**Background**

A small firm builds guide robots to order, one at a time, for museums, shops and offices. It expects to deliver 30 a year. It needs a wheeled guide robot with a touchscreen in its chest, two arms with grippers and a head that turns and nods. The robot greets visitors, leads them, answers questions, hands things over and carries goods.

**Goals**

- Lead visitors at 2.5 km/h or more.
- Offer a screen of at least 9 inches, centred 700 to 900 mm above the floor, for standing and seated visitors.
- Turn its face to any side.
- Hold 0.5 kg in each hand, grip items up to 60 mm wide with 20 N, and present them at least 250 mm beyond its own footprint.
- Carry 10 kg of goods, including a box 220 wide, 250 deep and 250 mm high.
- Run for 3 hours at an average of 150 W, and recharge within 8 hours without anyone handling a plug.

**Constraints**

- At most 650 mm wide with the arms down, 1450 mm high and 60 kg. It turns on the spot in a 900 mm aisle.
- Ramps of 1 in 20 and thresholds of 8 mm.
- From full speed it stops within 300 mm, without tipping, even with both arms held out and loaded.
- It must not strike feet at speed or drive off a stair. Emergency stop to ISO 13850. The arms must not fall when power fails.
- 24 V supply; dry indoor rooms; no cable within visitors' reach.
- Each customer chooses its own colours. One technician must be able to replace any cover with hand tools.
- Parts and assembly below €30,000 a robot; tooling below €20,000 in all.

---

## Stopping short without tipping

1. **Load cases.** I plan for a 55 kg robot with 10 kg of goods. A ramp of 1 in 20 asks 640 × 0.05 = 32 N, and rolling about 13 N more. The hardest cases are a full stop with both arms out, and an arm held level with 0.5 kg.

2. **Two drive wheels on a central axle, with a pair of omni wheels at each end.** This turns on the spot. The 200 mm drive wheels stand 400 mm apart; the omni wheels stand 204 mm before and behind the axle. Swivelling castors lose. With 30 mm of trail inside the same base, their contact can swing in to 144 mm. The moment that lifts an end then falls from about 70 to 49 N m. Loaded, outstretched arms take 19 of that, leaving 30 against the 41 N m of a braked stop.

3. **Both drive wheels ride on one sprung rocker.** Six wheels on a rigid base would lose grip at a ramp's foot. A 1 in 20 crest asks 204 × sin 1.43° = 5.1 mm; the wheels rise 6 and drop 9 mm. At the tyres the springs give 2 × 45 N × 226/180 = 113 N, and the rocker's own weight brings this to about 190 N.

4. **Wheel drives.** The loaded ramp asks 45 N × 0.1 m / 2 = 2.3 N m a wheel, against 3 N m rated. At 80 rpm the robot does 3 km/h. If the drive wheels carry the whole loaded robot, each axle sees 320 N × 28.5 mm = 9.1 N m, or 28 MPa in 15 mm steel. Two 5 N m brakes give 100 N at the floor, about all that the tyres can grip when pressed down with 190 N.

5. **Heavy parts low down.** Two 12 V, 24 Ah nickel-metal hydride blocks stand on the base plate. Lithium cells would be lighter, but the mass limit allows these 11 kg, and here they steady the robot.

## Feet, stairs and the stop circuit

6. **Look first, touch last.** The front range sensor watches the robot's whole width from 600 mm ahead of the axle, 324 mm beyond the bumper. The rear one looks the other way, and four sensors watch for stairs beside the wheels. The rubber safety edges suit only 0.1 m/s, so they are the second line.

7. **Two stop channels in series** cut the drives' supply and a separate brake supply. No motor feeds the brake supply, so a coasting motor can't hold a brake open. Only a reset button restores both.

## Screen, bay and frame in one narrow torso

8. **Four aluminium posts carry the load.** They join a 5 mm base plate to a 6 mm shoulder beam. A load-bearing shell would tie every cover change to the robot's alignment. Here the covers carry only each other and small parts such as sensors, fans and switches.

9. **Bay behind, screen above.** The bay opens to the rear, 247 mm wide and about 277 high, and is at least 290 deep on its middle line. The 10.4 inch screen is centred at 776 mm and leans back 42°. It squarely faces eyes at 1.6 m from about 0.9 m away. An upright screen would face a standing visitor's thighs.

10. **Head at a seated visitor's eye level,** centred at 1174 mm. Pan has ±180°; tilt goes 40° down and 25° up. Belts of 3:1 and 4:1 turn the motors' 0.6 N m into 1.8 and 2.4, less losses; I rate the axes at 1 and 1.5. The tilt axis passes through the head's centre: 2 kg lying 20 mm off balance asks only 0.4 N m.

## Arms that reach past the base

11. **Five axes: swing, spread, twist, elbow and wrist.** Without twist, the forearm folds in one plane only. A sixth drive would add weight at the end of the arm. The pads' centre lies 254 + 215 + 115 = 584 mm from the shoulder.

12. **Swing and spread.** The level, loaded arm asks about 11 N m. The motor gives 0.09 × 2.5 × 100 × 0.62 = 13.9 N m through belt and strain wave reducer; the reducer is rated at 14. A planetary gearbox with 1° of play would let the hand wander 10 mm. The motor sits beside the reducer, which leaves the bore free for cables. Held sideways, the arm puts about 16 N m on the 8 mm shoulder plate. Beside the motor's hole 26 mm of width remains: 16,000 / (26 × 8²/6) = 58 MPa, even if that end took it all.

13. **Twist and elbow share one drive design.** The loaded forearm asks about 3.2 N m against 5 rated. Beyond the twist bearing the arm weighs in with 4.7 N m, so its balls see about 4 × 4.7/0.033 = 570 N, against a 2.9 kN rating.

14. **Wrist.** The gearmotor's 0.7 N m through 30:17 teeth gives 1.2 N m before losses, rated at 1. A 0.5 kg item 20 mm off the axis asks 0.1. The more loaded of its two bearings sees about 46 N.

15. **Gripper.** Parallel links keep the pads parallel from 0 to 70 mm. At 20 N each finger asks 20 × 42 = 840 N mm, so the worm sees 2 × 840/10 = 168 N of thrust. A bridge takes it off the motor. With friction of 0.1, worm and thrust bush ask about 168 × (6 × 0.19 + 4.5 × 0.1) = 267 N mm, all of the motor's rated 0.27 N m. The worm locks itself, so a grip needs no current.

16. **Cables inside the joints.** Each arm's supply and bus run through a guard tube of 12 mm bore in the swing reducer and through the hollow support pin, then loop round the twist axis. Dry rooms allow open gaps between moving covers, mostly 1.5 mm, without bellows.

## Making 30 a year

- **Sintered PA12, painted:** head, arm, chest and yoke covers. There are 33 different sintered pieces; at even €3,000 a mould they would cost €99,000. Walls are mostly 2 to 3 mm, with bosses for thread-forming screws.
- **Vacuum-formed ABS:** the two drum halves, tapered 7° so that they leave the tool. The visor is polycarbonate, formed over a polished dome; the neck's two shields are polycarbonate sheet, bent hot.
- **Laser-cut ABS:** flat side panels; front panel and rear surround are bent hot to one radius.
- **Laser-cut aluminium:** plates with bores and standing edges milled in one set-up; folded brackets keep bend radii near the sheet's thickness.
- **Turned:** drive housings, hubs and shafts, with spigots that centre them.
- **Milled:** wheel brackets, whose two bearings share one bore line, and shoulder blocks.
- **Bought:** motors, reducers, bearings, belts, wheels, batteries, computer, screen and sensors.

## Assembly and service

1. Ream dowelled pairs together and keep them as sets.
2. Hang the rocker, then add wheel units, springs, service feet and stair sensors.
3. Raise posts and rack; fit electronics, batteries and omni wheel units.
4. Add deck, bay, shoulder beam, swing drives, screen and neck.
5. Fit body covers, then the head.
6. Build each arm with its cables and hang it on its shoulder; close the yoke last.
7. Test both stop channels, zero the axes and calibrate the cameras.

For a battery change, wind the service feet down, take off a drum half and its omni wheel unit, and slide the tray out.

## Check against the brief

- **Speed:** met, 3 km/h with the visitors behind it; 0.1 m/s while the front range sensor shows legs within 1 m ahead.
- **Screen:** met, 10.4 inches at 776 mm.
- **Head to any side:** met, ±180°.
- **Hand load:** met by calculation, 11 against 13.9 N m at the shoulder and 3.2 against 5 at the elbow. **20 N grip:** to be tested, since it takes all of the motor's rated torque. **Item width:** met, 70 mm. **Reach:** met, 584 − 276 = 308 mm beyond the bumper, or 295 with a 60 mm item, as the opening links draw the pads back 13 mm.
- **Goods:** the box fits; 10 kg to be tested.
- **Running time:** to be tested. 24 × 24 = 576 Wh against 450 leaves a fifth for ageing. Packs of 19 Ah would save 2.4 kg, but their 456 Wh would leave nothing.
- **Recharge:** about 24 × 1.2 / 4 = 7.2 h without a plug; to be tested.
- **Size:** met, 568 mm wide at the elbows and 1299 high; it turns within about 600. With the wider base named below it is 640 wide and turns within 640. **Mass:** planned at about 55 kg against 60, but not shown until the parts are summed and the robot is weighed; the wider base and any ballast must stay within the 5 kg left.
- **Ramp:** met by calculation, 2.3 against 3 N m a wheel. With the omni wheels at 230 mm a crest asks 230 × sin 1.43° = 5.7 mm, so the drive wheels must then rise 7 mm instead of 6. **Threshold:** to be tested. Loaded, an 8 mm step asks about 145 N from standstill, more than the tyres' likely 95 N, so it needs a run. Halted against a step, the robot first backs off. A narrow sill lifts the drive wheels 8 mm where they can rise only 6, so their upward travel must grow to at least 8.
- **Stopping:** about 265 mm loaded on the level, delay included. Down a 1 in 20 ramp it is missed: 100 − 32 + 13 = 81 N brake the robot, and 65 × 0.84² / (2 × 81) = 0.28 m, about 320 mm with the delay. It must be held to 2.5 km/h there, for about 225 mm, by a slope sensor that isn't in the model yet. Tipping has a thin margin, 41 against 51 N m. In the wider base named below, the omni wheels must stand at 230 mm, for 70 × 230 / 204 − 19 = 60 N m. Both to be tested.
- **Stairs:** to be tested. **Feet:** missed. While the front range sensor shows legs within 1 m ahead, the controller holds the robot to the 0.1 m/s that suits the safety edges. But a foot that steps in from beside, closer than the front field, meets the bumper at speed. Sensors in the stop channels must also cover the floor up to the bumper and the space beside it, and the robot must slow down while anyone there is close enough to step in; where the sensors can see past the drum has to be worked out.
- **Emergency stop:** to be assessed. A button on the back alone would be out of reach from the front, so a second one stands in the recess under the screen, 649 mm above the floor. Each opens both stop channels. The standard wants yellow behind the red buttons; the covers there are white, so yellow rings must be added.
- **Arms on power failure:** met by calculation. The brakes hold 50 N m at the shoulder against 11, and 6 at the elbow against 3.2. The shoulder brakes sit on the motors, so a broken belt would let an arm sink. A level arm pulls its belt with only 11 / 100 / 0.019 = 6 N, and the service plan has the belts changed every two years, worn or not. The wrist has no brake: if tests show that its gears don't hold an off-centre item's 0.1 N m, it must get one, on the forearm driver's spare output.
- **24 V, colours:** met, with two 12 V packs in series and painted covers. **Hidden cables:** met. Left open, the neck slot would let fingers in to the head's cables, through a gap of up to 120 mm under the chin. Two clear curved shields on the neck close it, before and behind. They reach 84° from straight down, and the slot's ends come to 82° at most. As the head nods, the front one slides up between face board and mask, about 2 mm clear of the board's screws.
- **Replacing covers:** to be tested. Hand tools are enough, but bonded covers change as a set, and a side panel reaches behind the shoulder, so its arm may have to come off first.
- **Cost and tooling:** not costed; both must be priced before release. Mostly mould-free covers, laser-cut plates and one drive design for twist and elbow serve them.
- **Known weakness:** by estimate, still to be tested, a sideways push of about 57 N at shoulder height lifts a wheel, and about 115 N overturns the robot. The narrow base sets this. It must grow to 640 mm across, with a 480 mm track: 540 × 0.24 / 0.942 = 138 N overturn it then, and 584 − 320 = 264 mm of reach remain, 251 with a 60 mm item. Whether that withstands a leaning visitor, or needs ballast too, has to be worked out and tested. The model that follows has neither this wider base nor the sensors that must cover the floor up to the bumper and the space beside it; it must have both before it is released, as well as the slope sensor, the yellow rings and the longer upward wheel travel named above.

design.py (build123d, millimetres) builds the pieces and their assembly, and ends with product, the parts list, where each made piece names the folder of its shop programs. Its other words: bodies: what moves as one, the first standing still; joins: how the copies of a body hold; joints: a tree, each at 0 in the pose drawn; stops: copies that meet at the end of a range; loops: pins that close a linkage; couples: gears, screws, belts and cables; followers: pushed along until they touch; rolls: how it runs on the floor; springs: their two ends; cables: drawn only; order: each copy with the way it comes from, and how far; show: about six seconds of the product at work; along: threaded on before the wire is fixed; carries: the load of its use; yearly: how many are made in a year; spec: the ratings, loads, sizes and flows of such a product; drives: what moves each axis; tools: tool points with their payload; tolerances: datums, sizes and fits that matter, by piece. Part 1 of 5:

FILE: design.py
"""Wheeled guide robot with a chest touchscreen, two five-axis arms with grippers, and a pan-tilt head."""

import functools
from collections import defaultdict
from contextlib import contextmanager
from math import acos, asin, atan, cos, degrees, hypot, pi, radians, sin, sqrt, tan

from build123d import *


# ---------------------------------------------------------------- main sizes
SHOULDER_X, SHOULDER_Z = 223, 942  # where the swing and spread axes meet
UPPER_ARM, ELBOW_OFFSET, FOREARM = 254, 20, 215  # the elbow axis lies in front of the arm's line
SPREAD, ELBOW_BEND = 2, 13  # the hanging arms stand out, and the forearms forward, by these angles
HEAD_Z, HEAD_R = 1174, 125
TRACK, WHEEL_D = 400, 200
SEAM, GAP = 0.5, 1.5  # between fixed covers, between moving covers
GROOVE_W, GROOVE_DEEP = 1, 0.8  # seams that are sunk into one cover
WALL = 2  # of head and arm covers
SWING, TWIST, WRIST, PAN, OVERRUN = 120, 90, 90, 180, 3  # ranges each way; the end stops stand a little beyond them

# ---------------------------------------------------------------- base covers
DRUM_Z, DRUM_R, DRUM_LEAN, DRUM_T = 22, 270, 7, 3
RIM_LOW, RIM_HIGH, RIM_STEP_Y, RIM_ROUND, RIM_BORE = 225, 250, -124, 8, 226
DRUM_SCREW_Z, DRUM_SCREW_TURN = 70, 63
DRUM_TURNS = [k + s * DRUM_SCREW_TURN for k in (0, 180) for s in (-1, 1)]
SCOOP_Z, SCOOP_TOP, SCOOP_LEAN, SCOOP_W = 58, 100, 2, 11  # each of the drum's screws lies in a scoop
SONAR_Z, SONAR_D, SONAR_SINK, PINHOLE_Z = 64, 22, 1.5, 42
RIM_SEAM_R, RIM_SEAM_W, RIM_SEAM_DEEP, RIM_SEAM_TURN = 237, 1.5, 0.8, {-1: 49, 1: 43}  # the seam on the low rim, and its angle each way in front and behind
BUMPER_H, BUMPER_T, BUMPER_SPLIT = 12, 6, 54
EDGE_LEADS = (-BUMPER_SPLIT - 4, -BUMPER_SPLIT + 4, BUMPER_SPLIT - 4, BUMPER_SPLIT + 4, 87)  # angles of the holes behind the safety edges
BUFFER_TURNS, BUFFER_ANGLE, BUFFER_Z, BUFFER_H, BUFFER_T = (25, 41, 77), 15, 26, 15, 12  # angles from each end
DECK_Z, DECK_T = RIM_LOW - DRUM_T, 3
FAIRING_FRONT, FAIRING_REAR, FAIRING_TOP = -120, 140, 385
FAIRING_BOSS = 44  # height of the screws' seats
FAIRING_SCREWS = [(205, -52), (205, 20), (176, -62), (176, 30)]

# ---------------------------------------------------------------- torso covers
TORSO_X, PANEL_T = 154, 3
PANEL_R, PANEL_Y, PANEL_LEAN = 260, -232, 7.3  # the curved panels: radius, foot, lean
WAIST_Z, WAIST_Y, CHEST_Z, CHEST_Y = 602, -134, 931, -58  # corners of the side panels
CREASE_Y, CREASE_Z, BROW_Y = -160, 700, -64  # the bezel's edge
SCREEN_Y, SCREEN_Z, SCREEN_LEAN, SCREEN_W, SCREEN_H = -90, 776, 42, 211, 158
WELL_TOP, WELL_FOOT, WELL_CORNER, WELL_ROUND = (140, 920), (124, 714), 8, 4  # half width and height of the well's rim, and its blends
STRIP_W, STRIP_Z0, STRIP_Z1, RECESS_Z1, RECESS_DEEP, EYE_Z = 204, 622, 699, 673, 14, 689
STRIP_EYES = [(-17, 5), (0, 10), (17, 5)]
CHEST_STOP_Z, CHEST_STOP_DEEP, CHEST_STOP_T = 649, 10, 7  # the front stop button's boss in the recess; the button stands 12 proud of the strip
HATCH_W, HATCH_H, HATCH_DEEP, HATCH_RIM = 66, 86, 4, 6  # the rim slopes down to the plate
HATCHES = [(-113, 286), (113, 286), (0, 278)]
HATCH_SCREWS = [(x, y) for x in (-16, 16) for y in (-30, 30)]
BAY_W, BAY_Z0, BAY_Z1, BAY_FRONT = 250, 305, 590, -110
EDGE_INSET, BLOCK_ZS, TAB_ZS = 12, (350, 460, 572), (640, 868)  # screws along the side panels' edges
YOKE_X, YOKE_Y, YOKE_END_Z, YOKE_TOP_Z = 155, 64, 1011, 1022
DISH_D, DISH_Z, NECK_D = 134, 1003, 52
SHOULDER_HOLE = 90  # behind the shoulder's disc
MIC_Y, MIC_Z = -45, 1001
PLATE_X, PLATE_Y, PLATE_T = 139, 51, 8  # outer face, half width and thickness of the shoulder plates
YOKE_SCREWS, YOKE_TIES = (-5, 6), [(x, z) for at, z in ((110, 998), (35, 938)) for x in (-at, at)]  # from behind
BEZEL_JOINT, BACK_JOINT = 732, 785  # bonded and filled
FAN_X, FAN_Z, FAN_PITCH, STOP_Z, SWITCH_Z = 62, 740, 50, 822, 266

# ---------------------------------------------------------------- head
FACE_TILT, FACE_OFFSET, HEAD_SPLIT = 32, 52, 30  # the crown's edge; the seam of the rear shell
VISOR_X, VISOR_Z, VISOR_TOP, VISOR_FOOT, REBATE = 110, 3, 49, -62, 6
SLOT_W, SLOT_FRONT, SLOT_REAR, SLOT_DEEP = 64, 56.5, 42, 22
NUB_TURN, NUB_RISE = 135, 12
HEAD_FRAME_Y, BROW_RIB = -56, 3.5
CHIN_SCREWS, CROWN_SCREWS = [(-45, -79), (45, -79)], [(-35, 68), (35, 68)]
SHELL_SCREWS = [(x, z) for x in (-96, 96) for z in (-58, 58)]
NECK_W, NECK_STEP_Z, NECK_TOP_Z, NECK_SCREW = 56, 1040, 1092, (9, 1076)
NECK_FACE = NECK_D / 2 + 1  # the neck cover's flat front
SHIELD_R, SHIELD_T, SHIELD_W, SHIELD_END, SHIELD_SCREWS = 102.5, 1.5, 60, 84, [(-16, -110), (16, -110)]  # about the tilt axis; the end is an angle from straight down

# ---------------------------------------------------------------- arm covers
CAP_R, CAP_X, CAP_T, EAR_R, EAR_Y, EAR_END = 66, YOKE_X + GAP, 14, 43, 45.5, -6
CAP_SCREW = (-34, 50)
DOME_R, ARM_X, ARM_Y, ARM_ROUND, ARM_END = 52, 45, 44, 17, -211
BAND_W, BAND_T, BAND_END, BARB, DOME_SCREWS = 34, 1.5, -2, 0.7, [(-26, 42.5), (26, 42.5)]
KNUCKLE_R, KNUCKLE_X, KNUCKLE_CAP_X = 42, 34, 52
FOREARM_ROWS = [(-12, 46, 40, 12), (-60, 46, 40, 13), (-130, 44, 39, 16), (-190, 39.5, 37, 19), (-FOREARM, 35, 34, 21)]  # z, half x, half y, corner
CUFF_Z, FOREARM_TIE_Y, FOREARM_TIES = -197, -12.7, {1: -85, -1: -155}  # the seam above the wrist; a screw from each side closes the front seam
HAND_X, HAND_Y, HAND_L, HAND_WINDOW = 35, 44, 64, 33
FINGER_W, FINGER_X, FINGER_TIP, GRIP_OPEN = 62, 27, 132, 70


# ================================================================ features
CUT, KEEP = Mode.SUBTRACT, Mode.INTERSECT
PITCH = {2: 0.4, 2.5: 0.45, 3: 0.5, 4: 0.7, 5: 0.8, 6: 1, 8: 1.25}
CLEAR = {2: 2.4, 2.5: 2.9, 3: 3.4, 4: 4.5, 5: 5.5, 6: 6.6, 8: 9}
TAP_DRILL = {2: 1.6, 2.5: 2.05, 3: 2.5, 4: 3.3, 5: 4.2, 6: 5, 8: 6.8}
SINK = {3: 6.72, 4: 8.96, 5: 11.2, 6: 13.44}  # countersunk heads
SLIP = 0.02  # a dowel is pressed into one piece, and slides in the other
PRESS = 0.03  # a stop pin stands free, so its hole is reamed this much under
O = [(0, 0)]


def up(z=0):
    return Plane.XY.offset(z)


def down(z=0):
    """Looks down; its points are (x, -y)."""
    return Plane((0, 0, z), (1, 0, 0), (0, 0, -1))


def front(y=0):
    """Looks to -y; its points are (x, z)."""
    return Plane((0, y, 0), (1, 0, 0), (0, -1, 0))


def back(y=0):
    """Looks to +y; its points are (-x, z)."""
    return Plane((0, y, 0), (-1, 0, 0), (0, 1, 0))


def side(x=0, way=1):
    """Looks to +x, with points (y, z); with way -1 it lies at -x and looks that way, with points (-y, z)."""
    return Plane((way * x, 0, 0), (0, way, 0), (way, 0, 0))


def polar(r, angle):
    return r * cos(radians(angle)), r * sin(radians(angle))


def ring(pcd, count, start=0):
    return [polar(pcd / 2, start + 360 * k / count) for k in range(count)]


def grid(dx, dy, x=0, y=0):
    return [(x + i * dx / 2, y + j * dy / 2) for i in (-1, 1) for j in (-1, 1)]


def both(points):
    """The points and their mirror images in x."""
    return [*points, *[(-p[0], *p[1:]) for p in reversed(points)]]


def flip(points):
    return [(x, -y) for x, y in points]


def outline(points):
    """A polygon; a third number rounds that corner."""
    turn = sum(a[0] * b[1] - a[1] * b[0] for a, b in zip(points, [*points[1:], points[0]]))
    with BuildSketch() as sketch:
        Polygon(*[p[:2] for p in (points if turn > 0 else points[::-1])], align=None)
        for x, y, r in (p for p in points if len(p) > 2 and p[2]):
            fillet(sketch.vertices().sort_by_distance((x, y, 0))[0], r)
    return sketch.sketch


def rect(x0, y0, x1, y1, r=0):
    return outline([(x0, y0, r), (x1, y0, r), (x1, y1, r), (x0, y1, r)])


def pad(w, h, r=0, x=0, y=0):
    return rect(x - w / 2, y - h / 2, x + w / 2, y + h / 2, r)


def disc(d, x=0, y=0):
    with BuildSketch() as sketch, Locations((x, y)):
        Circle(d / 2)
    return sketch.sketch


def slot(a, b, w):
    with BuildSketch() as sketch:
        SlotCenterPoint(((a[0] + b[0]) / 2, (a[1] + b[1]) / 2), b, w)
    return sketch.sketch


def hexagon(across):
    return outline(ring(across / cos(pi / 6), 6))


def prism(plane, sketch, z0, z1, mode=Mode.ADD):
    """Extrudes a sketch from z0 to z1 along the plane's normal."""
    extrude(plane.offset(z0) * sketch, z1 - z0, dir=plane.z_dir, mode=mode)


def pegs(plane, points, d, z0, z1, mode=Mode.ADD):
    with Locations(*[plane.location * Pos(x, y, (z0 + z1) / 2) for x, y in points]):
        Cylinder(d / 2, abs(z1 - z0), mode=mode)


def spun(profile, plane=Plane.XY, points=O, mode=Mode.ADD):
    """Revolves (r, z) about the plane's normal at each point."""
    solid = Solid.revolve((Plane.XZ * outline(profile)).face(), 360, Axis.Z)
    add([plane.location * Pos(x, y) * solid for x, y in points], mode=mode)


def holes(plane, points, d, depth):
    pegs(plane, points, d, -depth, 0, CUT)


def drilled(plane, points, d, depth):
    """Blind, with the drill's point."""
    spun([(0, 0), (d / 2, 0), (d / 2, -depth), (0, -depth - 0.3 * d)], plane, points, CUT)


def tapped(plane, points, m, depth):
    """A blind thread, drilled two pitches deeper."""
    r, floor = TAP_DRILL[m] / 2, -depth - 2 * PITCH[m]
    spun([(0, 0), (m / 2, 0), (m / 2, -depth), (r, -depth), (r, floor), (0, floor - 0.6 * r)], plane, points, CUT)


def reamed(plane, points, d, depth):
    """A blind hole for a dowel, drilled half a millimetre deeper."""
    r = round(d - 0.2, 1) / 2
    spun([(0, 0), (d / 2, 0), (d / 2, -depth), (r, -depth), (r, -depth - 0.5), (0, -depth - 0.5 - 0.6 * r)], plane, points, CUT)


def sunk(plane, points, m, depth):
    """Clearance holes for countersunk screws."""
    r, head = CLEAR[m] / 2, SINK[m] / 2
    spun([(0, 0), (head, 0), (r, r - head), (r, -depth), (0, -depth)], plane, points, CUT)


def recessed(plane, points, d, head, depth, above=80):
    """Clearance holes under the plane, and room for the heads above it."""
    spun([(0, above), (head / 2, above), (head / 2, 0), (d / 2, 0), (d / 2, -depth), (0, -depth)], plane, points, CUT)


def flat(r, z0, z1):
    """A flat toward x, for a set screw."""
    prism(up(), rect(r, -15, r + 5, 15), z0, z1, CUT)


def trim(plane):
    """Keeps what lies behind the plane."""
    prism(plane, pad(3000, 3000), 0, 1500, CUT)


def trimmed(shape, plane):
    with BuildPart() as part:
        add(shape)
        trim(plane)
    return part.part


# ================================================================ parts list
PIECES, MAKERS = {}, {}
AL, AL_SHEET, STEEL = "aluminium 6061-T6", "aluminium 5052-H32", "steel C45"
WHITE, LAVENDER, GREY, BARE = "#e9e7e2 paint", "#7a73aa paint", "#85837f paint", "aluminium"


def listed(name, entry):
    def register(function):
        PIECES[name], MAKERS[name] = entry, functools.cache(function)
        return MAKERS[name]
    return register


def made(name, material, finish=BARE, **more):
    return listed(name, {"folder": name.lower().replace(" ", "_"), "material": material, "finish": finish, **more})


def bought(name, sold_as, material, finish, grams, **more):
    return listed(name, {"bought": sold_as, "material": material, "finish": finish, "grams": grams, **more})


def threads(plane, points, m, depth, male=False, pitch=None):
    """Threads of a piece, from the plane inward."""
    at = lambda p, z: [round(v, 3) for v in plane.from_local_coords((*p, z))]
    return [{"male": male, "d": m, "pitch": pitch or PITCH[m], "from": at(p, 0), "to": at(p, -depth)} for p in points]


# ================================================================ base covers
def drum_r(z):
    return DRUM_R - (z - DRUM_Z) * tan(radians(DRUM_LEAN))


def on_drum(turn, z):
    """A plane on the drum's outside, at an angle from the front."""
    return Plane(Rot(Z=turn) * Pos(0, -drum_r(z), z) * Rot(X=90 - DRUM_LEAN))


def in_scoop(turn, z=DRUM_SCREW_Z):
    """A plane on a scoop's back."""
    return Plane(Rot(Z=turn) * Pos(0, -drum_r(SCOOP_TOP) - (SCOOP_TOP - z) * tan(radians(SCOOP_LEAN)), z) * Rot(X=90 - SCOOP_LEAN))


@functools.cache
def drum_body(inset=0, foot=DRUM_Z):
    """The cone with its rounded rim, raised along the fairings."""
    slant = inset / cos(radians(DRUM_LEAN))
    ramp = lambda y: [(y - 14 + 0.4 * inset, RIM_LOW - inset, 14 + inset), (y + 14 + 0.4 * inset, RIM_HIGH - inset, 14 - inset)]
    rim = [(-300, RIM_LOW - inset), *ramp(RIM_STEP_Y), *[(-y, z, r) for y, z, r in ramp(-FAIRING_REAR)[::-1]], (300, RIM_LOW - inset)]
    with BuildPart() as part:
        spun([(0, foot), (drum_r(foot) - slant, foot), (drum_r(300) - slant, 300), (0, 300)], Plane(Rot(Z=90)))
        prism(side(), outline([*rim, (300, 310), (-300, 310)]), -300, 300, CUT)
        cone = part.faces().filter_by(GeomType.CONE)[0]
        fillet([e for e in cone.edges() if e.bounding_box().min.Z > 200], RIM_ROUND - inset)
        x = SCOOP_W / 2 + inset * tan(radians(15))
        for turn in DRUM_TURNS:
            scoop = outline(both([(x, inset, 3 + inset), (x + (10 + inset) / tan(radians(30)), -10)]))
            prism(Plane(in_scoop(turn, SCOOP_Z).location * Rot(X=-90)), scoop, -inset, 60, CUT)
    return part.part


def rim_seam(way):
    """Round the low rim, and in to the deck where the rim rises."""
    ends = [90 * way + s * RIM_SEAM_TURN[way] for s in (-1, 1)]
    with BuildSketch() as sketch:
        SlotArc(Edge.make_circle(RIM_SEAM_R, Plane.XY, *ends), RIM_SEAM_W)
        add([slot(polar(RIM_BORE - 2, a), polar(RIM_SEAM_R, a), RIM_SEAM_W) for a in ends])
    return sketch.sketch


def drum_half(way):
    with BuildPart() as part:
        add(drum_body())
        add(drum_body(DRUM_T, DRUM_Z - 1), mode=CUT)
        holes(up(300), O, 2 * RIM_BORE, 300)
        trim(back(-SEAM) if way < 0 else front(SEAM))
        for turn in (-DRUM_SCREW_TURN, DRUM_SCREW_TURN):
            holes(in_scoop(turn + 90 * (1 + way)).offset(1), O, CLEAR[4], 6)
        for turn in EDGE_LEADS:
            holes(on_drum(turn + 90 * (1 + way), DRUM_Z + BUMPER_H / 2).offset(1), O, 4, 6)
        holes(on_drum(90 * (1 + way), PINHOLE_Z).offset(1), O, 5, 6)
        spun([(0, 1), (SONAR_D / 2 + SONAR_SINK + 1, 1), (SONAR_D / 2, -SONAR_SINK), (SONAR_D / 2, -5), (0, -5)], on_drum(90 * (1 + way), SONAR_Z), mode=CUT)
        prism(up(RIM_LOW), rim_seam(way), -RIM_SEAM_DEEP, 1, CUT)
    return part.part


@made("Drum front", "ABS", GREY)
def make_drum_front():
    return drum_half(-1)


@made("Drum rear", "ABS", GREY)
def make_drum_rear():
    return drum_half(1)


def bumper(angle):
    r, top = DRUM_R + 0.05, DRUM_Z + BUMPER_H
    with BuildPart() as part:
        section = outline([(r, DRUM_Z), (r + BUMPER_T, DRUM_Z, 3), (r + BUMPER_T, top - 3, 4), (drum_r(top) + 0.05, top)])
        revolve(Rot(Z=-90 - angle / 2 + 0.6) * (Plane.XZ * section), Axis.Z, angle - 1.2)
    return part.part


@bought("Bumper edge", "self-adhesive safety edge 12 x 6 with contact strip, 510 long", "rubber EPDM", "#8a867c rubber", 45)
def make_bumper_edge():
    return bumper(2 * BUMPER_SPLIT)


@bought("Side bumper edge", "self-adhesive safety edge 12 x 6 with contact strip, 165 long", "rubber EPDM", "#8a867c rubber", 15)
def make_side_bumper_edge():
    return bumper(90 - BUMPER_SPLIT)


@bought("Drum buffer", "self-adhesive pad of firm EPDM sponge, 70 x 15 x 12", "foam", "black rubber", 4)
def make_drum_buffer():
    """Inside the drum's foot, behind the safety edge: it passes a knock on to the base plate's rim."""
    inside = lambda z, t=0: (drum_r(z) - DRUM_T / cos(radians(DRUM_LEAN)) - 0.05 - t, z)
    top = BUFFER_Z + BUFFER_H
    with BuildPart() as part:
        section = outline([inside(BUFFER_Z), inside(top), inside(top, BUFFER_T), inside(BUFFER_Z, BUFFER_T)])
        revolve(Rot(Z=-90 - BUFFER_ANGLE / 2) * (Plane.XZ * section), Axis.Z, BUFFER_ANGLE)
    return part.part


@functools.cache
def fairing_body(inset=0):
    r, foot = RIM_BORE - 1 - inset, DECK_Z - inset
    with BuildPart() as part:
        spun([(0, foot), (r, foot), (r, RIM_HIGH + 6 - inset / 4, 20), (TORSO_X + 10 - inset, FAIRING_TOP - inset, 12 - inset), (0, FAIRING_TOP - inset)], Plane(Rot(Z=180)))
        prism(up(), rect(TORSO_X + SEAM + inset, FAIRING_FRONT + inset, 300, FAIRING_REAR - inset), 0, 500, KEEP)
        fillet([e for e in part.edges().filter_by(GeomType.LINE, reverse=True) if e.bounding_box().size.Y < 0.01 and e.center().Y < FAIRING_FRONT + 3], 4 - inset)
    return part.part


@functools.cache
def fairing():
    """The white flare between the torso's side and the drum's rim."""
    with BuildPart() as part:
        pegs(up(DECK_Z), FAIRING_SCREWS, 13, 0, 200)
        add(fairing_body(1), mode=KEEP)
        trim(down(DECK_Z))
        add(fairing_body() - fairing_body(WALL))
        recessed(up(DECK_Z + FAIRING_BOSS), FAIRING_SCREWS, CLEAR[4], 8, FAIRING_BOSS, 200)
    return part.part


@made("Left fairing", "PA12", WHITE)
def make_left_fairing():
    return fairing()


@made("Right fairing", "PA12", WHITE)
def make_right_fairing():
    return mirror(fairing(), Plane.YZ)


# ================================================================ torso covers
PANEL = Pos(0, PANEL_Y, RIM_LOW) * Rot(X=-PANEL_LEAN)  # the front panel's frame; the rear surround is turned half round
PANEL_TURN = degrees(asin(TORSO_X / PANEL_R))
BAY_TURN = degrees(asin(BAY_W / 2 / PANEL_R))
SCREEN = Pos(0, SCREEN_Y, SCREEN_Z) * Rot(X=90 - SCREEN_LEAN)  # floor of the screen well, z toward the visitor
BACK_LEAN = degrees(atan((BROW_Y - PANEL_Y - (WAIST_Z - RIM_LOW) * tan(radians(PANEL_LEAN))) / (CHEST_Z - WAIST_Z)))


def panel_y(x, z, inset=0):
    """Where the front panel's outside lies, or a face that much further in."""
    r = PANEL_R - inset
    return PANEL_Y + (z - RIM_LOW) * tan(radians(PANEL_LEAN)) + (PANEL_R - sqrt(r * r - x * x)) / cos(radians(PANEL_LEAN))


def panel_spot(x, z):
    """Angle round the panel and length up it."""
    return degrees(asin(x / PANEL_R)), (z - RIM_LOW - (PANEL_R - sqrt(PANEL_R**2 - x * x)) * -sin(radians(PANEL_LEAN))) / cos(radians(PANEL_LEAN))


def on_panel(x, z):
    """A frame on the panel's outside, in the panel's coordinates."""
    turn, length = panel_spot(x, z)
    return Pos(0, PANEL_R, length) * Rot(Z=turn) * Pos(0, -PANEL_R) * Rot(X=90)


def panel_sector(turn):
    return outline([(0, PANEL_R), *[(x, PANEL_R + y) for x, y in (polar(400, -90 - turn), polar(400, -90 + turn))]])


def curved_panel():
    x = TORSO_X + 1
    foot, top = ([(at, panel_spot(at, z)[1]) for at in (-x, 0, x)] for z in (RIM_LOW + 1, WAIST_Z - SEAM))
    with BuildSketch() as blank:
        with BuildLine():
            ThreePointArc(*foot)
            ThreePointArc(*top)
            Line(foot[0], top[0])
            Line(foot[2], top[2])
        make_face()
    prism(up(), (disc(2 * PANEL_R, 0, PANEL_R) - disc(2 * (PANEL_R - PANEL_T), 0, PANEL_R)) & panel_sector(PANEL_TURN), -30, 420)
    prism(front(), blank.sketch, -100, 10, KEEP)


@made("Front panel", "ABS", WHITE)
def make_front_panel():
    with BuildPart() as part:
        curved_panel()
        for x, z in HATCHES:
            loft([Plane(on_panel(x, z)).offset(k) * pad(HATCH_W * (1 + k / PANEL_R), HATCH_H, 9) for k in (-10, 2)], mode=CUT)
    return part.part


BAY_OPENING = (panel_spot(0, BAY_Z0)[1] + 4, panel_spot(0, BAY_Z1)[1] - 4)


@made("Rear surround", "ABS", WHITE)
def make_rear_surround():
    with BuildPart() as part:
        curved_panel()
        prism(up(), panel_sector(BAY_TURN), *BAY_OPENING, CUT)
        holes(Plane(on_panel(0, SWITCH_Z)).offset(1), O, 22.5, 6)
    return part.part


def hatch_cylinder(inset, mode):
    pegs(front(), [(0, -PANEL_R)], 2 * (PANEL_R - inset), -60, 60, mode)


@made("Hatch frame", "PA12", WHITE)
def make_hatch_frame():
    """Bonded behind the front panel; lines one of its three recesses."""
    floor = -HATCH_DEEP - WALL
    with BuildPart() as part:
        prism(up(), pad(HATCH_W + 8, HATCH_H + 8, 10), floor - 3, 0)
        hatch_cylinder(PANEL_T + 0.1, KEEP)
        prism(up(), pad(HATCH_W - 1.6, HATCH_H - 0.8, 8.6), floor, 0)
        hatch_cylinder(0, KEEP)
        opening = lambda grow: pad(HATCH_W + 2 * (grow - HATCH_RIM), HATCH_H + 2 * (grow - HATCH_RIM), 3.5 + grow)
        prism(up(), opening(0.5), floor, 1, CUT)
        loft([up(-HATCH_DEEP) * opening(0.5), up() * opening(HATCH_RIM - 1.5)], mode=CUT)
        pegs(up(floor), HATCH_SCREWS, 6, -8, 0)
        prism(up(), pad(40, 50, 3), -20, 0, CUT)
        holes(up(floor), HATCH_SCREWS, 1.8, 8)
    return part.part


def hatch_plate():
    prism(up(), pad(HATCH_W - 2 * HATCH_RIM, HATCH_H - 2 * HATCH_RIM, 3.5), 0, WALL)
    holes(up(WALL), HATCH_SCREWS, 2.6, WALL)


@made("Hatch plate", "ABS", WHITE)
def make_hatch_plate():
    with BuildPart() as part:
        hatch_plate()
    return part.part


WINDOW_DEEP, RANGE_W, RANGE_H = 12, 30, 11
WINDOW_SEAT = Plane(Pos(0, -14, -7) * Rot(X=PANEL_LEAN + 30))  # it looks 30 degrees down, and sees the floor from 500 ahead of the axle


@made("Window plate", "PA12", "#ddd6bc paint")
def make_window_plate():
    """The low window's niche, with a seat for the range sensor."""
    with BuildPart() as part:
        hatch_plate()
        prism(up(), pad(39, 49, 3), -WINDOW_DEEP - WALL, 0)
        prism(WINDOW_SEAT, pad(RANGE_W + 4.4, RANGE_H + 4.4), -RANGE_H, -2)
        prism(side(), outline([(-25.5, 3), (-22, -1.5), (-22, -WINDOW_DEEP), (-6, -WINDOW_DEEP), (22, -4, 4), (22, 3)]), -17.5, 17.5, CUT)
        prism(WINDOW_SEAT, pad(RANGE_W + 0.4, RANGE_H + 0.4), -20, 0, CUT)
    return part.part


def edge_y(z):
    """The side panel's front edge."""
    if z >= WAIST_Z:
        return WAIST_Y + (CHEST_Y - WAIST_Y) * (z - WAIST_Z) / (CHEST_Z - WAIST_Z)
    return panel_y(TORSO_X - PANEL_T / 2, z, PANEL_T) + 0.3


EDGE_SCREWS = [(round(edge_y(z) + EDGE_INSET, 1), z) for z in (*BLOCK_ZS, *TAB_ZS)]
POST, POST_Y = 20, 44
POST_X = TORSO_X - PANEL_T - POST / 2
SIDE_SCREWS = [(y, z) for y in (-POST_Y, POST_Y) for z in (410, 530, 650, 790)]
SIDE_PLATE = [(-112, 392, 12), (-92, 600, 30), (-66, 684, 12)]
VENT_ZS, VENT_W = (245, 315), 7  # the air that the fans blow out comes in here
PLATE_SCREWS = [(y, z) for y, z in SIDE_SCREWS if z < SIDE_PLATE[-1][1]]


@made("Side panel", "ABS", WHITE)
def make_side_panel():
    edge = [(edge_y(RIM_LOW), RIM_LOW + SEAM), (edge_y(WAIST_Z - 0.1), WAIST_Z), (CHEST_Y + SEAM, CHEST_Z - SEAM)]
    with BuildPart() as part:
        prism(up(), outline(both(edge)), 0, PANEL_T)
        holes(up(PANEL_T), [(0, SHOULDER_Z)], SHOULDER_HOLE, PANEL_T)
        holes(up(PANEL_T), both(EDGE_SCREWS), CLEAR[3], PANEL_T)
        holes(up(PANEL_T), SIDE_SCREWS, CLEAR[4], PANEL_T)
        for way in (1, -1):
            prism(up(), slot(*[(way * (edge_y(z) + EDGE_INSET), z) for z in VENT_ZS], VENT_W), 0, PANEL_T, CUT)
    return part.part


@made("Side plate", "ABS", WHITE)
def make_side_plate():
    """The raised field on each side of the torso."""
    with BuildPart() as part:
        prism(up(), outline(both(SIDE_PLATE)), 0, PANEL_T)
        holes(up(PANEL_T), PLATE_SCREWS, CLEAR[4], PANEL_T)
    return part.part


def face_y(z):
    """The bezel's sloping face."""
    return CREASE_Y + (BROW_Y - CREASE_Y) * (z - CREASE_Z) / (CHEST_Z - CREASE_Z)


BULGE_Y = round(panel_y(0, WAIST_Z))  # the band under the screen carries on the front panel's curve


def bulge(inset, z0, z1, mode=Mode.ADD):
    pegs(up(), [(0, BULGE_Y + PANEL_R)], 2 * (PANEL_R - inset), z0, z1, mode)


@functools.cache
def bezel_body(inset=0):
    x, i = TORSO_X - inset, inset * 1.08
    foot, top = WAIST_Z - inset, CHEST_Z - SEAM + inset
    with BuildPart() as band:
        prism(side(), outline([(-200, foot), (-200, 702 - inset), (-145, 711 - inset), (-100, 711 - inset), (-100, foot)]), 6 - x, x - 6)
        bulge(inset, 500, 800, KEEP)
        fillet(band.edges().filter_by(GeomType.ELLIPSE), 6 - inset)
    with BuildPart() as part:
        prism(side(), outline([(WAIST_Y - 6 + i, foot), (CREASE_Y + i, CREASE_Z, 40 - inset), (face_y(top) + i, top), (0, top), (0, foot)]), -x, x)
        fillet([e for e in part.edges() if abs(e.center().X) > x - 1 and e.center().Y < -60 and foot + 1 < e.center().Z < top - 1], 5.5 - inset)
        add(band.part)
        if not inset:  # the band's ends blend into the cheeks
            fillet([e for e in part.edges() if 100 < abs((e @ 0.5).X) < 140 and (e @ 0.5).Y < WAIST_Y and e.geom_type in (GeomType.ELLIPSE, GeomType.BSPLINE)], 15)
    return part.part


def well(grow, deep):
    """The funnel from the bezel's face down to the screen."""
    floor = Plane(SCREEN).offset(-deep) * pad(SCREEN_W + 5 + 2 * grow, SCREEN_H + 4 + 2 * grow, 3 + grow)
    (x1, z1), (x0, z0) = WELL_TOP, WELL_FOOT
    face = Plane((0, face_y(z0) - 0.5, z0), (1, 0, 0), (0, CREASE_Z - CHEST_Z, BROW_Y - CREASE_Y))
    length = hypot(z1 - z0, face_y(z1) - face_y(z0))
    rim = face * outline(both([(x0 + grow, -grow, WELL_CORNER + grow), (x1 + grow, length + grow, WELL_CORNER + grow)]))
    corners = lambda sketch, plane: Wire(sorted(sketch.edges(), key=lambda e: (lambda p: Vector(p.X, p.Y).get_signed_angle(Vector(1, 0.01)))(plane.to_local_coords(e.center()) - plane.to_local_coords(sketch.center()))))
    return Solid.make_loft([corners(floor, Plane(SCREEN)), corners(rim, face)], ruled=True).fuse(Solid.extrude(rim.face(), face.z_dir * 12))


def edge_tabs():
    """Lugs behind the side panels, for thread-forming screws."""
    for way in (1, -1):
        for y, z in EDGE_SCREWS[len(BLOCK_ZS):]:
            prism(side(TORSO_X - PANEL_T, way), slot((way * y, z), (way * (y - EDGE_INSET + 3), z + 2), 12), -9, 0)
            prism(side(TORSO_X - PANEL_T, way), disc(6, way * (y - EDGE_INSET - 0.6), z + 3), -9, 1)
            holes(side(TORSO_X - PANEL_T, way), [(way * y, z)], 2.3, 9)


EDGE_PLANE = Plane((0, WAIST_Y - SEAM, WAIST_Z), (1, 0, 0), (0, CHEST_Z - WAIST_Z, WAIST_Y - CHEST_Y))


@functools.cache
def chest():
    with BuildPart() as outside:
        add(bezel_body())
        add(well(0, 0), mode=CUT)
        fillet(outside.edges(Select.NEW), WELL_ROUND)
    with BuildPart() as room:
        add(bezel_body(PANEL_T))
        prism(EDGE_PLANE, pad(1000, 1000), 0, 300)
        add(well(3.5, WALL) & bezel_body(1), mode=CUT)
    with BuildPart() as part:
        add(outside.part - room.part)
        prism(Plane(SCREEN), pad(SCREEN_W, SCREEN_H, 1), -WALL - 1, 1, CUT)
        prism(front(-150), rect(-STRIP_W / 2, STRIP_Z0, STRIP_W / 2, STRIP_Z1, 5), 8, 50, CUT)
        edge_tabs()
    return part.part


@made("Chest bezel", "PA12", WHITE)
def make_chest_bezel():
    return trimmed(chest(), down(BEZEL_JOINT))


@made("Chest band", "PA12", WHITE)
def make_chest_band():
    return trimmed(chest(), up(BEZEL_JOINT))


@made("Sensor strip", "PA12", WHITE)
def make_sensor_strip():
    """The strip with its three openings, and the long recess under it."""
    x = STRIP_W / 2
    with BuildPart() as part:
        prism(front(-130), rect(-x - 6, STRIP_Z0 - 6, x + 6, STRIP_Z1 - 6, 6), 0, 70)
        bulge(PANEL_T + 0.1, 500, 800, KEEP)
        bulge(PANEL_T + WALL, 500, 800, CUT)
        with BuildPart() as plug:
            prism(front(-130), rect(-x + 0.4, STRIP_Z0 + 0.4, x - 0.4, STRIP_Z1 - 0.4, 4.6), 0, 70)
            bulge(0, 500, 800, KEEP)
            bulge(RECESS_DEEP + WALL, 500, RECESS_Z1 + WALL, CUT)
            bulge(PANEL_T + 1, RECESS_Z1 + WALL, 800, CUT)
        with BuildPart(mode=CUT) as recess:
            prism(front(-130), rect(-x + 2.4, STRIP_Z0 + 2.4, x - 2.4, RECESS_Z1, 4), 0, 70)
            bulge(RECESS_DEEP, 500, 800, CUT)
        prism(front(BULGE_Y + 6), pad(52, 18, 2, 0, EYE_Z - 1), 0, 3)
        pegs(front(BULGE_Y + CHEST_STOP_DEEP), [(0, CHEST_STOP_Z)], 34, -CHEST_STOP_T, 0)
        holes(front(BULGE_Y + CHEST_STOP_DEEP), [(0, CHEST_STOP_Z)], 22.5, CHEST_STOP_T + 1)
        for at, d in STRIP_EYES:
            holes(front(BULGE_Y - 1), [(at, EYE_Z)], d, 8)
        for at in range(-72, 73, 16):  # sound slots in the recess's roof
            prism(up(RECESS_Z1), pad(10, 3, 1, at, BULGE_Y + PANEL_R - sqrt((PANEL_R - 10) ** 2 - at * at)), -1, WALL + 1, CUT)
    return part.part


@functools.cache
def back_body(inset=0):
    def section(z):
        f = (z - WAIST_Z) / (CHEST_Z - WAIST_Z)
        edge, mid, x = edge_y(WAIST_Z) - 3 + f * (BROW_Y + 2 - WAIST_Y + 3), BULGE_Y + f * (BROW_Y - 1 - BULGE_Y), TORSO_X - inset
        with BuildSketch(up(z)) as sketch:
            with BuildLine():
                ThreePointArc((-x, edge + inset * 0.6 - 1), (0, mid + inset * 1.06), (x, edge + inset * 0.6 - 1))
                Polyline((x, edge + inset * 0.6 - 1), (x, 0), (-x, 0), (-x, edge + inset * 0.6 - 1))
            make_face()
        return sketch.sketch
    with BuildPart() as part:
        loft([section(WAIST_Z - inset), section(CHEST_Z - SEAM + inset)], ruled=True)
    return part.part


def on_back(z):
    """A plane on the back cover's middle line; the cover is drawn facing the front, and fitted turned half round."""
    return Plane(Pos(0, BULGE_Y + (z - WAIST_Z) * tan(radians(BACK_LEAN)), z) * Rot(X=90 - BACK_LEAN))


FAN_SEAT, BUTTON_SEAT, BUTTON_T = 20, 3.5, 4
BUTTONS = {"Release switch": (-50, 32), "Stop button": (0, 42), "Reset button": (50, 32)}  # x, and the diameter of the recess
REAR_SEAT = Plane(on_back(650).location * Pos(0, 0, 8) * Rot(X=BACK_LEAN + 45))  # looks 45 degrees down, and sees the floor from 400 behind the axle


@functools.cache
def back_cover():
    fans = [(-FAN_X, 0), (FAN_X, 0)]
    screws = [p for x, y in fans for p in grid(FAN_PITCH, FAN_PITCH, x, y)[::3]]
    with BuildPart() as part:
        for x, y in fans:
            prism(on_back(FAN_Z), pad(62, 62, 5, x, y), -FAN_SEAT, 0)
        for x, d in BUTTONS.values():
            pegs(on_back(STOP_Z), [(x, 0)], d + 4, -BUTTON_SEAT - BUTTON_T, 0)
        add(back_body(1), mode=KEEP)
        pegs(on_back(FAN_Z), fans, 57, -FAN_SEAT, 0, CUT)
        add(back_body() - back_body(PANEL_T))
        with BuildPart():
            prism(REAR_SEAT, pad(RANGE_W + 5, RANGE_H + 5, 2.5), -42, 0)
            add(back_body(1), mode=CUT)
        prism(REAR_SEAT, pad(RANGE_W + 0.4, RANGE_H + 0.4), -RANGE_H, 0, CUT)
        holes(REAR_SEAT, O, 8, 42)
        trim(EDGE_PLANE)
        for x, y in fans:
            for k in range(-3, 4):
                half = sqrt(26**2 - (7 * k) ** 2) - 3
                prism(on_back(FAN_Z), slot((x + 7 * k, -half), (x + 7 * k, half), 3.5), -FAN_SEAT, 1, CUT)
        pegs(on_back(FAN_Z), screws, 2.8, -FAN_SEAT, -FAN_SEAT + 9, CUT)
        for x, d in BUTTONS.values():
            recessed(on_back(STOP_Z).offset(-BUTTON_SEAT), [(x, 0)], 22.5, d, BUTTON_T + 2)
        edge_tabs()
    return part.part


@made("Upper back cover", "PA12", WHITE)
def make_upper_back_cover():
    return trimmed(back_cover(), down(BACK_JOINT))


@made("Lower back cover", "PA12", WHITE)
def make_lower_back_cover():
    return trimmed(back_cover(), up(BACK_JOINT))


@functools.cache
def yoke_body(inset=0):
    def section(x, top):
        with BuildSketch(side(x)) as sketch, Locations((0, CHEST_Z)):
            Ellipse(YOKE_Y + 1 - inset, top - CHEST_Z - inset)
        return sketch.sketch
    x = YOKE_X - inset
    with BuildPart() as part:
        loft([section(-x, YOKE_END_Z), section(0, YOKE_TOP_Z), section(x, YOKE_END_Z)])
        sag = YOKE_TOP_Z - DISH_Z
        r = (DISH_D**2 / 4 + sag**2) / (2 * sag)
        with Locations(Pos(0, 0, DISH_Z + r) * Rot(Y=90, X=180)):
            Sphere(r + inset, mode=CUT)
    return part.part


@functools.cache
def yoke_shell():
    """Half the shoulder yoke, with a microphone's pod; drawn facing the front."""
    with BuildPart() as bosses:
        pegs(front(), YOKE_TIES, 10, 0, YOKE_Y)
        add(yoke_body(1), mode=KEEP)
    with BuildPart() as part:
        add(yoke_body())
        spun([(0, 3), (11, 3, 7), (11, -12, 30), (4, -34), (0, -34)], up(MIC_Z), [(0, MIC_Y)])
        fillet(part.edges(Select.NEW), 6)
        add(yoke_body(2.5), mode=CUT)
        prism(up(), rect(-200, -100, 200, -SEAM / 2), CHEST_Z, 1100, KEEP)
        add(bosses.part)
        holes(up(1100), O, NECK_D + 2 * GAP, 130)
        pegs(up(MIC_Z), [(0, MIC_Y)], 11, -18, 0)
        spun([(0, 4), (2.5, 4), (2.5, -12), (3.25, -12), (3.25, -18), (0, -18)], up(MIC_Z), [(0, MIC_Y)], CUT)
        for way in (1, -1):
            holes(side(YOKE_X, way), [(0, SHOULDER_Z)], SHOULDER_HOLE, 4)
    return part.part


YOKE_SEATS = both([(PLATE_X - PLATE_T / 2, SHOULDER_Z + z) for z in YOKE_SCREWS])


@made("Yoke front", "PA12", LAVENDER)
def make_yoke_front():
    with BuildPart() as part:
        add(yoke_shell())
        holes(back(), YOKE_TIES, 2.3, 11)
    return part.part


@made("Yoke rear", "PA12", LAVENDER)
def make_yoke_rear():
    """Screwed to the shoulder plates' edges, and to the front half; both come off with the arms in place."""
    with BuildPart() as part:
        for lower, upper in (YOKE_SEATS[:2], YOKE_SEATS[2:]):
            prism(front(-PLATE_Y), slot(lower, upper, 10), 0, 20)
        add(yoke_body(1), mode=KEEP)
        add(yoke_shell())
        recessed(front(-PLATE_Y - 4), YOKE_SEATS, CLEAR[3], 6.5, 4)
        recessed(front(-4), YOKE_TIES, 3.2, 6.5, 4)
    return part.part


# ================================================================ head covers
FACE = Plane(Rot(X=90 - FACE_TILT)).offset(FACE_OFFSET)


def ball(r, mode=Mode.ADD):
    Sphere(r, rotation=(0, 0, 90), mode=mode)


def lens(grow=0):
    """The visor seen from the front."""
    with BuildSketch() as sketch:
        with BuildLine():
            ThreePointArc((VISOR_X, VISOR_Z), (0, VISOR_TOP), (-VISOR_X, VISOR_Z))
            ThreePointArc((-VISOR_X, VISOR_Z), (0, VISOR_FOOT), (VISOR_X, VISOR_Z))
        make_face()
        if grow:
            offset(amount=grow)
    return sketch.sketch


@functools.cache
def crown_zone(grow=0):
    with BuildPart() as part:
        prism(FACE, pad(300, 300), -grow, 100)
        trim(down(VISOR_Z))
        prism(front(), lens(-grow), 0, 150, CUT)
    return part.part


def neck_slot():
    """The slot in which the neck travels, with its cheeks."""
    fan = lambda a: outline([(0, 0), polar(200, -90 - SLOT_FRONT - a), (0, -200), polar(200, -90 + SLOT_REAR + a)])
    with BuildPart() as cheeks:
        prism(side(), fan(1) - disc(2 * (HEAD_R - SLOT_DEEP - 5)), -SLOT_W / 2 - WALL, SLOT_W / 2 + WALL)
        ball(HEAD_R - 1, KEEP)
    add(cheeks.part)
    prism(side(), fan(0) + disc(2 * (SHIELD_R + SHIELD_T + 2)), -SLOT_W / 2, SLOT_W / 2, CUT)  # the neck's shields slide under the slot's ends


def head_bosses(plane, points, d):
    with BuildPart() as bosses:
        pegs(plane, points, d, 0, HEAD_R)
        ball(HEAD_R - 1, KEEP)
    add(bosses.part)


def shell_lugs(z0, z1):
    with BuildPart() as lugs:
        for x, z in SHELL_SCREWS:
            prism(front(HEAD_SPLIT), slot((x, z), (1.2 * x, 1.2 * z), 10), z0, z1)
        ball(HEAD_R - 1, KEEP)
    add(lugs.part)


@functools.cache
def head_front():
    """Cheeks and chin, with the rebate that carries visor and crown."""
    with BuildPart() as skin:
        ball(HEAD_R + 1)
        ball(HEAD_R - WALL - 0.1, CUT)
    with BuildPart() as face:
        prism(front(), lens(), 0, 150)
        add(crown_zone())
    with BuildPart() as rib:  # under the brow, round the edge of the mask
        ball(HEAD_R - 2 * WALL + 0.5)
        ball(HEAD_R - 2 * WALL - BROW_RIB, CUT)
        prism(front(), lens(REBATE + 1) - lens(2), 0, 150, KEEP)
        trim(down(VISOR_Z - REBATE))
    with BuildPart() as part:
        ball(HEAD_R)
        ball(HEAD_R - 2 * WALL, CUT)
        with BuildPart(mode=CUT):  # behind the rebate the wall is single
            ball(HEAD_R - WALL)
            trim(FACE.offset(-12))
        add(rib.part)
        add(skin.part & face.part, mode=CUT)
        prism(front(), lens(-REBATE), 0, 150, CUT)
        add(crown_zone(-REBATE), mode=CUT)
        neck_slot()
        trim(back(HEAD_SPLIT))
        head_bosses(front(HEAD_FRAME_Y), CHIN_SCREWS, 9)
        holes(back(HEAD_FRAME_Y), CHIN_SCREWS, 2.3, 12)
        shell_lugs(0, 12)
        holes(back(HEAD_SPLIT), SHELL_SCREWS, 2.3, 12)
        trim(side(0, -1))  # the halves are bonded and the joint is filled
    return part.part


@made("Head front left", "PA12", LAVENDER)
def make_head_front_left():
    return head_front()


@made("Head front right", "PA12", LAVENDER)
def make_head_front_right():
    return mirror(head_front(), Plane.YZ)


@made("Crown", "PA12", GREY)
def make_crown():
    with BuildPart() as part:
        ball(HEAD_R)
        ball(HEAD_R - WALL, CUT)
        add(crown_zone(-SEAM), mode=KEEP)
        head_bosses(front(HEAD_FRAME_Y), CROWN_SCREWS, 9)
        holes(back(HEAD_FRAME_Y), CROWN_SCREWS, 2.3, 12)
    return part.part


@made("Visor", "PC", "#101014 clear")
def make_visor():
    with BuildPart() as part:
        ball(HEAD_R)
        ball(HEAD_R - WALL, CUT)
        prism(front(), lens(-SEAM), 0, 150, KEEP)
    return part.part


NUBS = [Plane(Rot(Z=turn) * Rot(X=90 - NUB_RISE)).offset(HEAD_R) for turn in (-NUB_TURN, NUB_TURN)]


@functools.cache
def head_rear():
    with BuildPart() as part:
        ball(HEAD_R)
        for nub in NUBS:
            spun([(0, 11), (11, 11, 3), (19, -3), (0, -3)], nub)
        ball(HEAD_R - WALL, CUT)
        spun(tube(2 * HEAD_R - 14, 2 * HEAD_R - 2, -WALL, WALL), side())  # bonding flange
        neck_slot()
        trim(front(HEAD_SPLIT))
        shell_lugs(-30, 0)
        recessed(back(HEAD_SPLIT + 3), SHELL_SCREWS, 3.2, 6.5, 3)
        for nub in NUBS:  # microphones
            spun([(0, 12), (1.5, 12), (1.5, 5), (3.25, 5), (3.25, -5), (0, -5)], nub, mode=CUT)
        trim(side(0, -1))  # the halves are bonded and the joint is filled
    return part.part


@made("Head rear left", "PA12", LAVENDER)
def make_head_rear_left():
    return head_rear()


@made("Head rear right", "PA12", LAVENDER)
def make_head_rear_right():
    return mirror(head_rear(), Plane.YZ)


TILT_FORK_X = 25


@made("Neck cover", "PA12", WHITE)
def make_neck_cover():
    with BuildPart() as part:
        pegs(up(), O, NECK_D, DISH_Z - 1, NECK_STEP_Z)
        prism(up(), pad(NECK_W, NECK_D + 2, 6), NECK_STEP_Z, NECK_TOP_Z)
        pegs(up(), O, NECK_D - 2 * WALL, DISH_Z - 1, NECK_TOP_Z, CUT)
        prism(up(), pad(2 * TILT_FORK_X + 0.1, NECK_D + 2 - 2 * WALL, 4), NECK_STEP_Z + WALL, NECK_TOP_Z, CUT)
        shield = [(x, HEAD_Z + z) for x, z in SHIELD_SCREWS]
        pegs(front(-NECK_FACE), shield, 6, -10, -1)
        holes(front(-NECK_FACE), shield, 1.8, 9)
        trim(back(-SEAM / 2))
        for way in (1, -1):
            sunk(side(NECK_W / 2, way), [(-way * NECK_SCREW[0], NECK_SCREW[1])], 3, 4)
    return part.part


@made("Neck shield", "PC", "#dfe6e8 clear")
def make_neck_shield():
    """Closes the head's slot before or behind the neck, and slides inside the head as it nods; drawn about the tilt axis."""
    r, t, y, foot = SHIELD_R, SHIELD_T, NECK_FACE, SHIELD_SCREWS[0][1] - 4
    with BuildSketch() as bent:
        zone = outline([(-y, -3), polar(200, -90 - SHIELD_END), (-200, -200), (-y, -200)])
        add(((disc(2 * (r + t)) + rect(-y - t, foot, 0, -50)) & zone) - disc(2 * r))
        for at, bend in (((-y - t, -sqrt((r + t) ** 2 - (y + t) ** 2)), 1), ((-y, -sqrt(r * r - y * y)), 1 + t)):
            fillet(bent.vertices().sort_by_distance((*at, 0))[0], bend)
    with BuildPart() as part:
        prism(side(), bent.sketch, -SHIELD_W / 2, SHIELD_W / 2)
        holes(front(-y - t), SHIELD_SCREWS, 2.6, t)
    return part.part


# ================================================================ arm covers
CAP_FOOT = CAP_X - SHOULDER_X  # the shoulder's pieces are drawn about the point where its axes meet
EAR_H, EAR_T = 48, 8


@functools.cache
def cap_body(inset=0):
    r, foot = CAP_R - inset, CAP_FOOT - inset
    with BuildPart() as part:
        pegs(side(), O, 2 * r, foot, EAR_END)
        with Locations((EAR_END, 0, 0)):
            Sphere(r, rotation=(0, 90, 0))
        prism(front(), slot((-200, 0), (EAR_END, 0), 2 * (EAR_R - inset)), EAR_Y - inset, 100, KEEP)
        fillet([e for e in part.edges() if e.bounding_box().max.Y < -EAR_Y - 1 and e.bounding_box().size.Y < 0.01 and e.bounding_box().size.X > 1], 5 - inset)
        spun([(0, foot), (r, foot), (r, CAP_FOOT + CAP_T - inset, 5 - inset), (0, CAP_FOOT + CAP_T - inset)], side())
    return part.part


@functools.cache
def shoulder_cap():
    """Half the shoulder's disc and one ear."""
    x, y = CAP_SCREW
    with BuildPart() as part:
        prism(up(), rect(x - 6, -70, x + 6, -EAR_Y), -EAR_R, -EAR_H / 2)
        for plane in (up(), down()):  # ribs on the ear's edges and stiff corners
            for at in (x, -4):
                prism(plane, pad(3, 140, 0, at) - pad(4, 2 * EAR_Y, 0, at), EAR_H / 2 + 0.3, EAR_R)
            prism(plane, rect(CAP_FOOT, -70, CAP_FOOT + CAP_T + 6, 70) - pad(200, 64), EAR_H / 2 + 3, CAP_R)
        prism(front(-EAR_Y), pad(200, 2 * EAR_R) - pad(200, EAR_H + 1), 0, WALL)  # closes the ear above and below its plate
        add(cap_body(1), mode=KEEP)
        add(cap_body() - cap_body(WALL))
        with BuildPart(mode=CUT):  # the seam along the ear
            prism(up(), pad(200, 200), -GROOVE_W / 2, GROOVE_W / 2)
            add(cap_body(GROOVE_DEEP), mode=CUT)
            trim(back(-EAR_Y - WALL - 1))
        trim(back(-SEAM / 2))
        prism(front(), pad(200, EAR_H + 1), 0, EAR_Y, CUT)  # passes the ear on its way on
        recessed(down(-EAR_H / 2 - 4), [(x, y)], CLEAR[3], 6.2, 4)
    return part.part


@made("Shoulder cap A", "PA12", LAVENDER)
def make_shoulder_cap_a():
    return shoulder_cap()


@made("Shoulder cap B", "PA12", LAVENDER)
def make_shoulder_cap_b():
    return mirror(shoulder_cap(), Plane.XZ)


LINK_X, LINK_Y, SEAT_Z, SEAT_T = 37, -28, -159, 8  # the upper arm's frame
ARM_SCREWS = [(LINK_Y + 4, -38), (-16, SEAT_Z - SEAT_T / 2), (16, SEAT_Z - SEAT_T / 2)]


@functools.cache
def upper_arm_body(inset=0):
    r, y = DOME_R - inset, ARM_Y - inset
    with BuildPart() as part:
        prism(up(), pad(2 * (ARM_X - inset), 2 * y, ARM_ROUND - inset), ARM_END + inset, -4)
        fillet(part.edges().group_by(Axis.Z)[0], 10 - inset)
        with BuildSketch(Plane.YZ):
            with BuildLine():
                ThreePointArc((-y, 11 - r), (0, -r), (y, 11 - r))
                Polyline((y, 11 - r), (y, 0), (-y, 0), (-y, 11 - r))
            make_face()
        revolve(axis=Axis.Y)
    return part.part


def dome_band(grow, play, outer):
    with BuildPart() as part:
        add(upper_arm_body(outer) - upper_arm_body(BAND_T + BARB + play))
        trim(up(BAND_END + 2 + play))
        add(upper_arm_body(outer) - upper_arm_body(BAND_T + play))
        prism(up(), pad(120, BAND_W + 2 * grow), BAND_END - grow, 60, KEEP)
    return part.part

@made("Dome band", "PA12", LAVENDER)
def make_dome_band():
    """A barb at each end snaps into a groove of the cover under it."""
    return dome_band(0, 0, 0)


@functools.cache
def upper_arm_cover():
    with BuildPart() as part:
        prism(up(), pad(120, BAND_W + 6), BAND_END - 3, 60)  # ledge under the band
        add(upper_arm_body(BAND_T + WALL), mode=CUT)
        pegs(side(LINK_X), ARM_SCREWS, 11, 0, 20)
        pegs(side(), DOME_SCREWS, 9, 0, 40)
        add(upper_arm_body(1), mode=KEEP)
        add(upper_arm_body() - upper_arm_body(WALL))
        add(dome_band(SEAM, 0.1, -1), mode=CUT)
        trim(side(-SEAM / 2, -1))
        pegs(side(), DOME_SCREWS, 6.5, 0, 1)
        holes(front(-ARM_Y), O, 57, 4)
        holes(back(ARM_Y), O, 22, 4)
        holes(down(ARM_END), O, 78, 4)
        recessed(side(LINK_X + 3), ARM_SCREWS, CLEAR[3], 6.5, 3)
    return part.part


@made("Upper arm cover A", "PA12", LAVENDER)
def make_upper_arm_cover_a():
    with BuildPart() as part:
        add(upper_arm_cover())
        holes(side(0, -1), DOME_SCREWS, 2.3, 9)
    return part.part


@made("Upper arm cover B", "PA12", LAVENDER)
def make_upper_arm_cover_b():
    with BuildPart() as part:
        add(upper_arm_cover().mirror(Plane.YZ))
        recessed(side(3, -1), DOME_SCREWS, 3.2, 6, 3)
    return part.part


KNUCKLE_TOP = UPPER_ARM + ARM_END - 1  # the elbow's pieces are drawn about its axis
MODULE_D = 52
KNUCKLE_SCREWS = [(-4, -33), (-4, 33)]


@functools.cache
def knuckle(way):
    """Front or rear half of the elbow's barrel; the halves clamp on the drive. The lid that closes the upper arm stays 25 clear of the forearm."""
    def section(inset):
        return disc(2 * (KNUCKLE_R - inset)) + outline([(0, 0), (0, KNUCKLE_TOP - inset), (56 - inset, KNUCKLE_TOP - inset), (56 - inset, 33 + inset, 4 - inset), (20, 18 + inset)])
    with BuildPart() as part:
        prism(side(), section(0), -KNUCKLE_X, KNUCKLE_X)
        prism(side(), section(WALL), WALL - KNUCKLE_X, KNUCKLE_X - WALL, CUT)
        pegs(side(), O, 2 * (KNUCKLE_R - WALL - 1), -KNUCKLE_X, KNUCKLE_X, CUT)
        prism(side(), disc(2 * KNUCKLE_R - 2) - disc(MODULE_D + 0.1), -9, 1)
        prism(up(), rect(19, -12, 29.5, 46.5, 2), 36, 50, CUT)
        prism(up(), rect(-28, 8, -12, 48, 4), 36, 50, CUT)
        trim(back(-0.4) if way < 0 else front(0.4))
        if way < 0:
            holes(back(), [(-x, z) for x, z in KNUCKLE_SCREWS], 2.3, 12)
        else:
            recessed(back(4), [(-x, z) for x, z in KNUCKLE_SCREWS], 3.2, 6.4, 4)
    return part.part


@made("Knuckle front", "PA12", WHITE)
def make_knuckle_front():
    return knuckle(-1)


@made("Knuckle rear", "PA12", WHITE)
def make_knuckle_rear():
    return knuckle(1)


FORK_X, FORK_Z, WRIST_FLANGE_Z, WRIST_FLANGE_D = 38, -46, -186, 60  # the forearm's frame
HEEL_AT, HEEL_SLOPE = (28, -33.5), 28  # the heel closes the forearm behind the elbow, and keeps one narrow gap to the barrel at every angle
FOREARM_SCREWS = [(FORK_X, ELBOW_OFFSET + 20, FORK_Z - 4), (WRIST_FLANGE_D / 2, ELBOW_OFFSET, WRIST_FLANGE_Z - 3)]


@functools.cache
def forearm_body(inset=0):
    rows = [(z + (inset if k else 0) * (z == -FOREARM), x, y, r) for k, (z, x, y, r) in enumerate(FOREARM_ROWS)]
    with BuildPart() as part:
        loft([up(z) * pad(2 * (x - inset), 2 * (y - inset), r - inset, 0, ELBOW_OFFSET) for z, x, y, r in rows])
        fillet(part.edges().group_by(Axis.Z)[0], 5 - inset)
        heel = lambda y: (y, HEEL_AT[1] - (y - HEEL_AT[0]) * tan(radians(HEEL_SLOPE)) - inset / cos(radians(HEEL_SLOPE)))
        rear = ELBOW_OFFSET + FOREARM_ROWS[0][2] + 0.5 - inset
        prism(side(), outline([heel(-50), (*heel(rear), 14 - inset), (rear, -250), (-50, -250)]), -60, 60, KEEP)
        r, x = KNUCKLE_R - inset, KNUCKLE_CAP_X - inset
        spun([(0, 0), (r, 0), (r, x - 2, 8 - inset), (0, x)], side())
    return part.part


def forearm_cover(way):
    """Half the forearm, with the cap that closes the elbow's barrel; drawn on the side of +x."""
    y, head, thread = FOREARM_TIE_Y, FOREARM_TIES[way], FOREARM_TIES[-way]
    with BuildPart() as part:
        for x, *at in FOREARM_SCREWS:
            pegs(side(x), [at], 10, 0, 20)
        for z, length in ((head, 50), (thread, 11)):
            prism(side(), slot((y, z), (y - 8, z), 7.4), 0, length)
        add(forearm_body(1), mode=KEEP)
        add(forearm_body() - forearm_body(WALL))
        with BuildPart(mode=CUT):
            prism(up(CUFF_Z), pad(200, 200), -GROOVE_W / 2, GROOVE_W / 2)
            add(forearm_body(GROOVE_DEEP), mode=CUT)
        trim(side(-SEAM / 2, -1))
        pegs(side(), [(y, head), (y, thread)], 6.5, 0, 1)
        prism(side(), disc(2 * (KNUCKLE_R + GAP)), -1, KNUCKLE_X + 1, CUT)
        holes(down(-FOREARM), [(0, -ELBOW_OFFSET)], 42, 4)
        for x, *at in FOREARM_SCREWS:
            recessed(side(x + 3), [at], CLEAR[3], 6.5, 3)
        recessed(side(3), [(y, head)], 2.6, 4.8, 3)
        pegs(side(), [(y, thread)], 1.8, 0, 9, CUT)
    return part.part


@made("Forearm cover A", "PA12", WHITE)
def make_forearm_cover_a():
    return forearm_cover(1)


@made("Forearm cover B", "PA12", WHITE)
def make_forearm_cover_b():
    return mirror(forearm_cover(-1), Plane.YZ)


PALM_Z, PALM_X, PALM_Y, PALM_T = -10, 30.5, 38, 3  # the hand's pieces are drawn about the wrist's seam
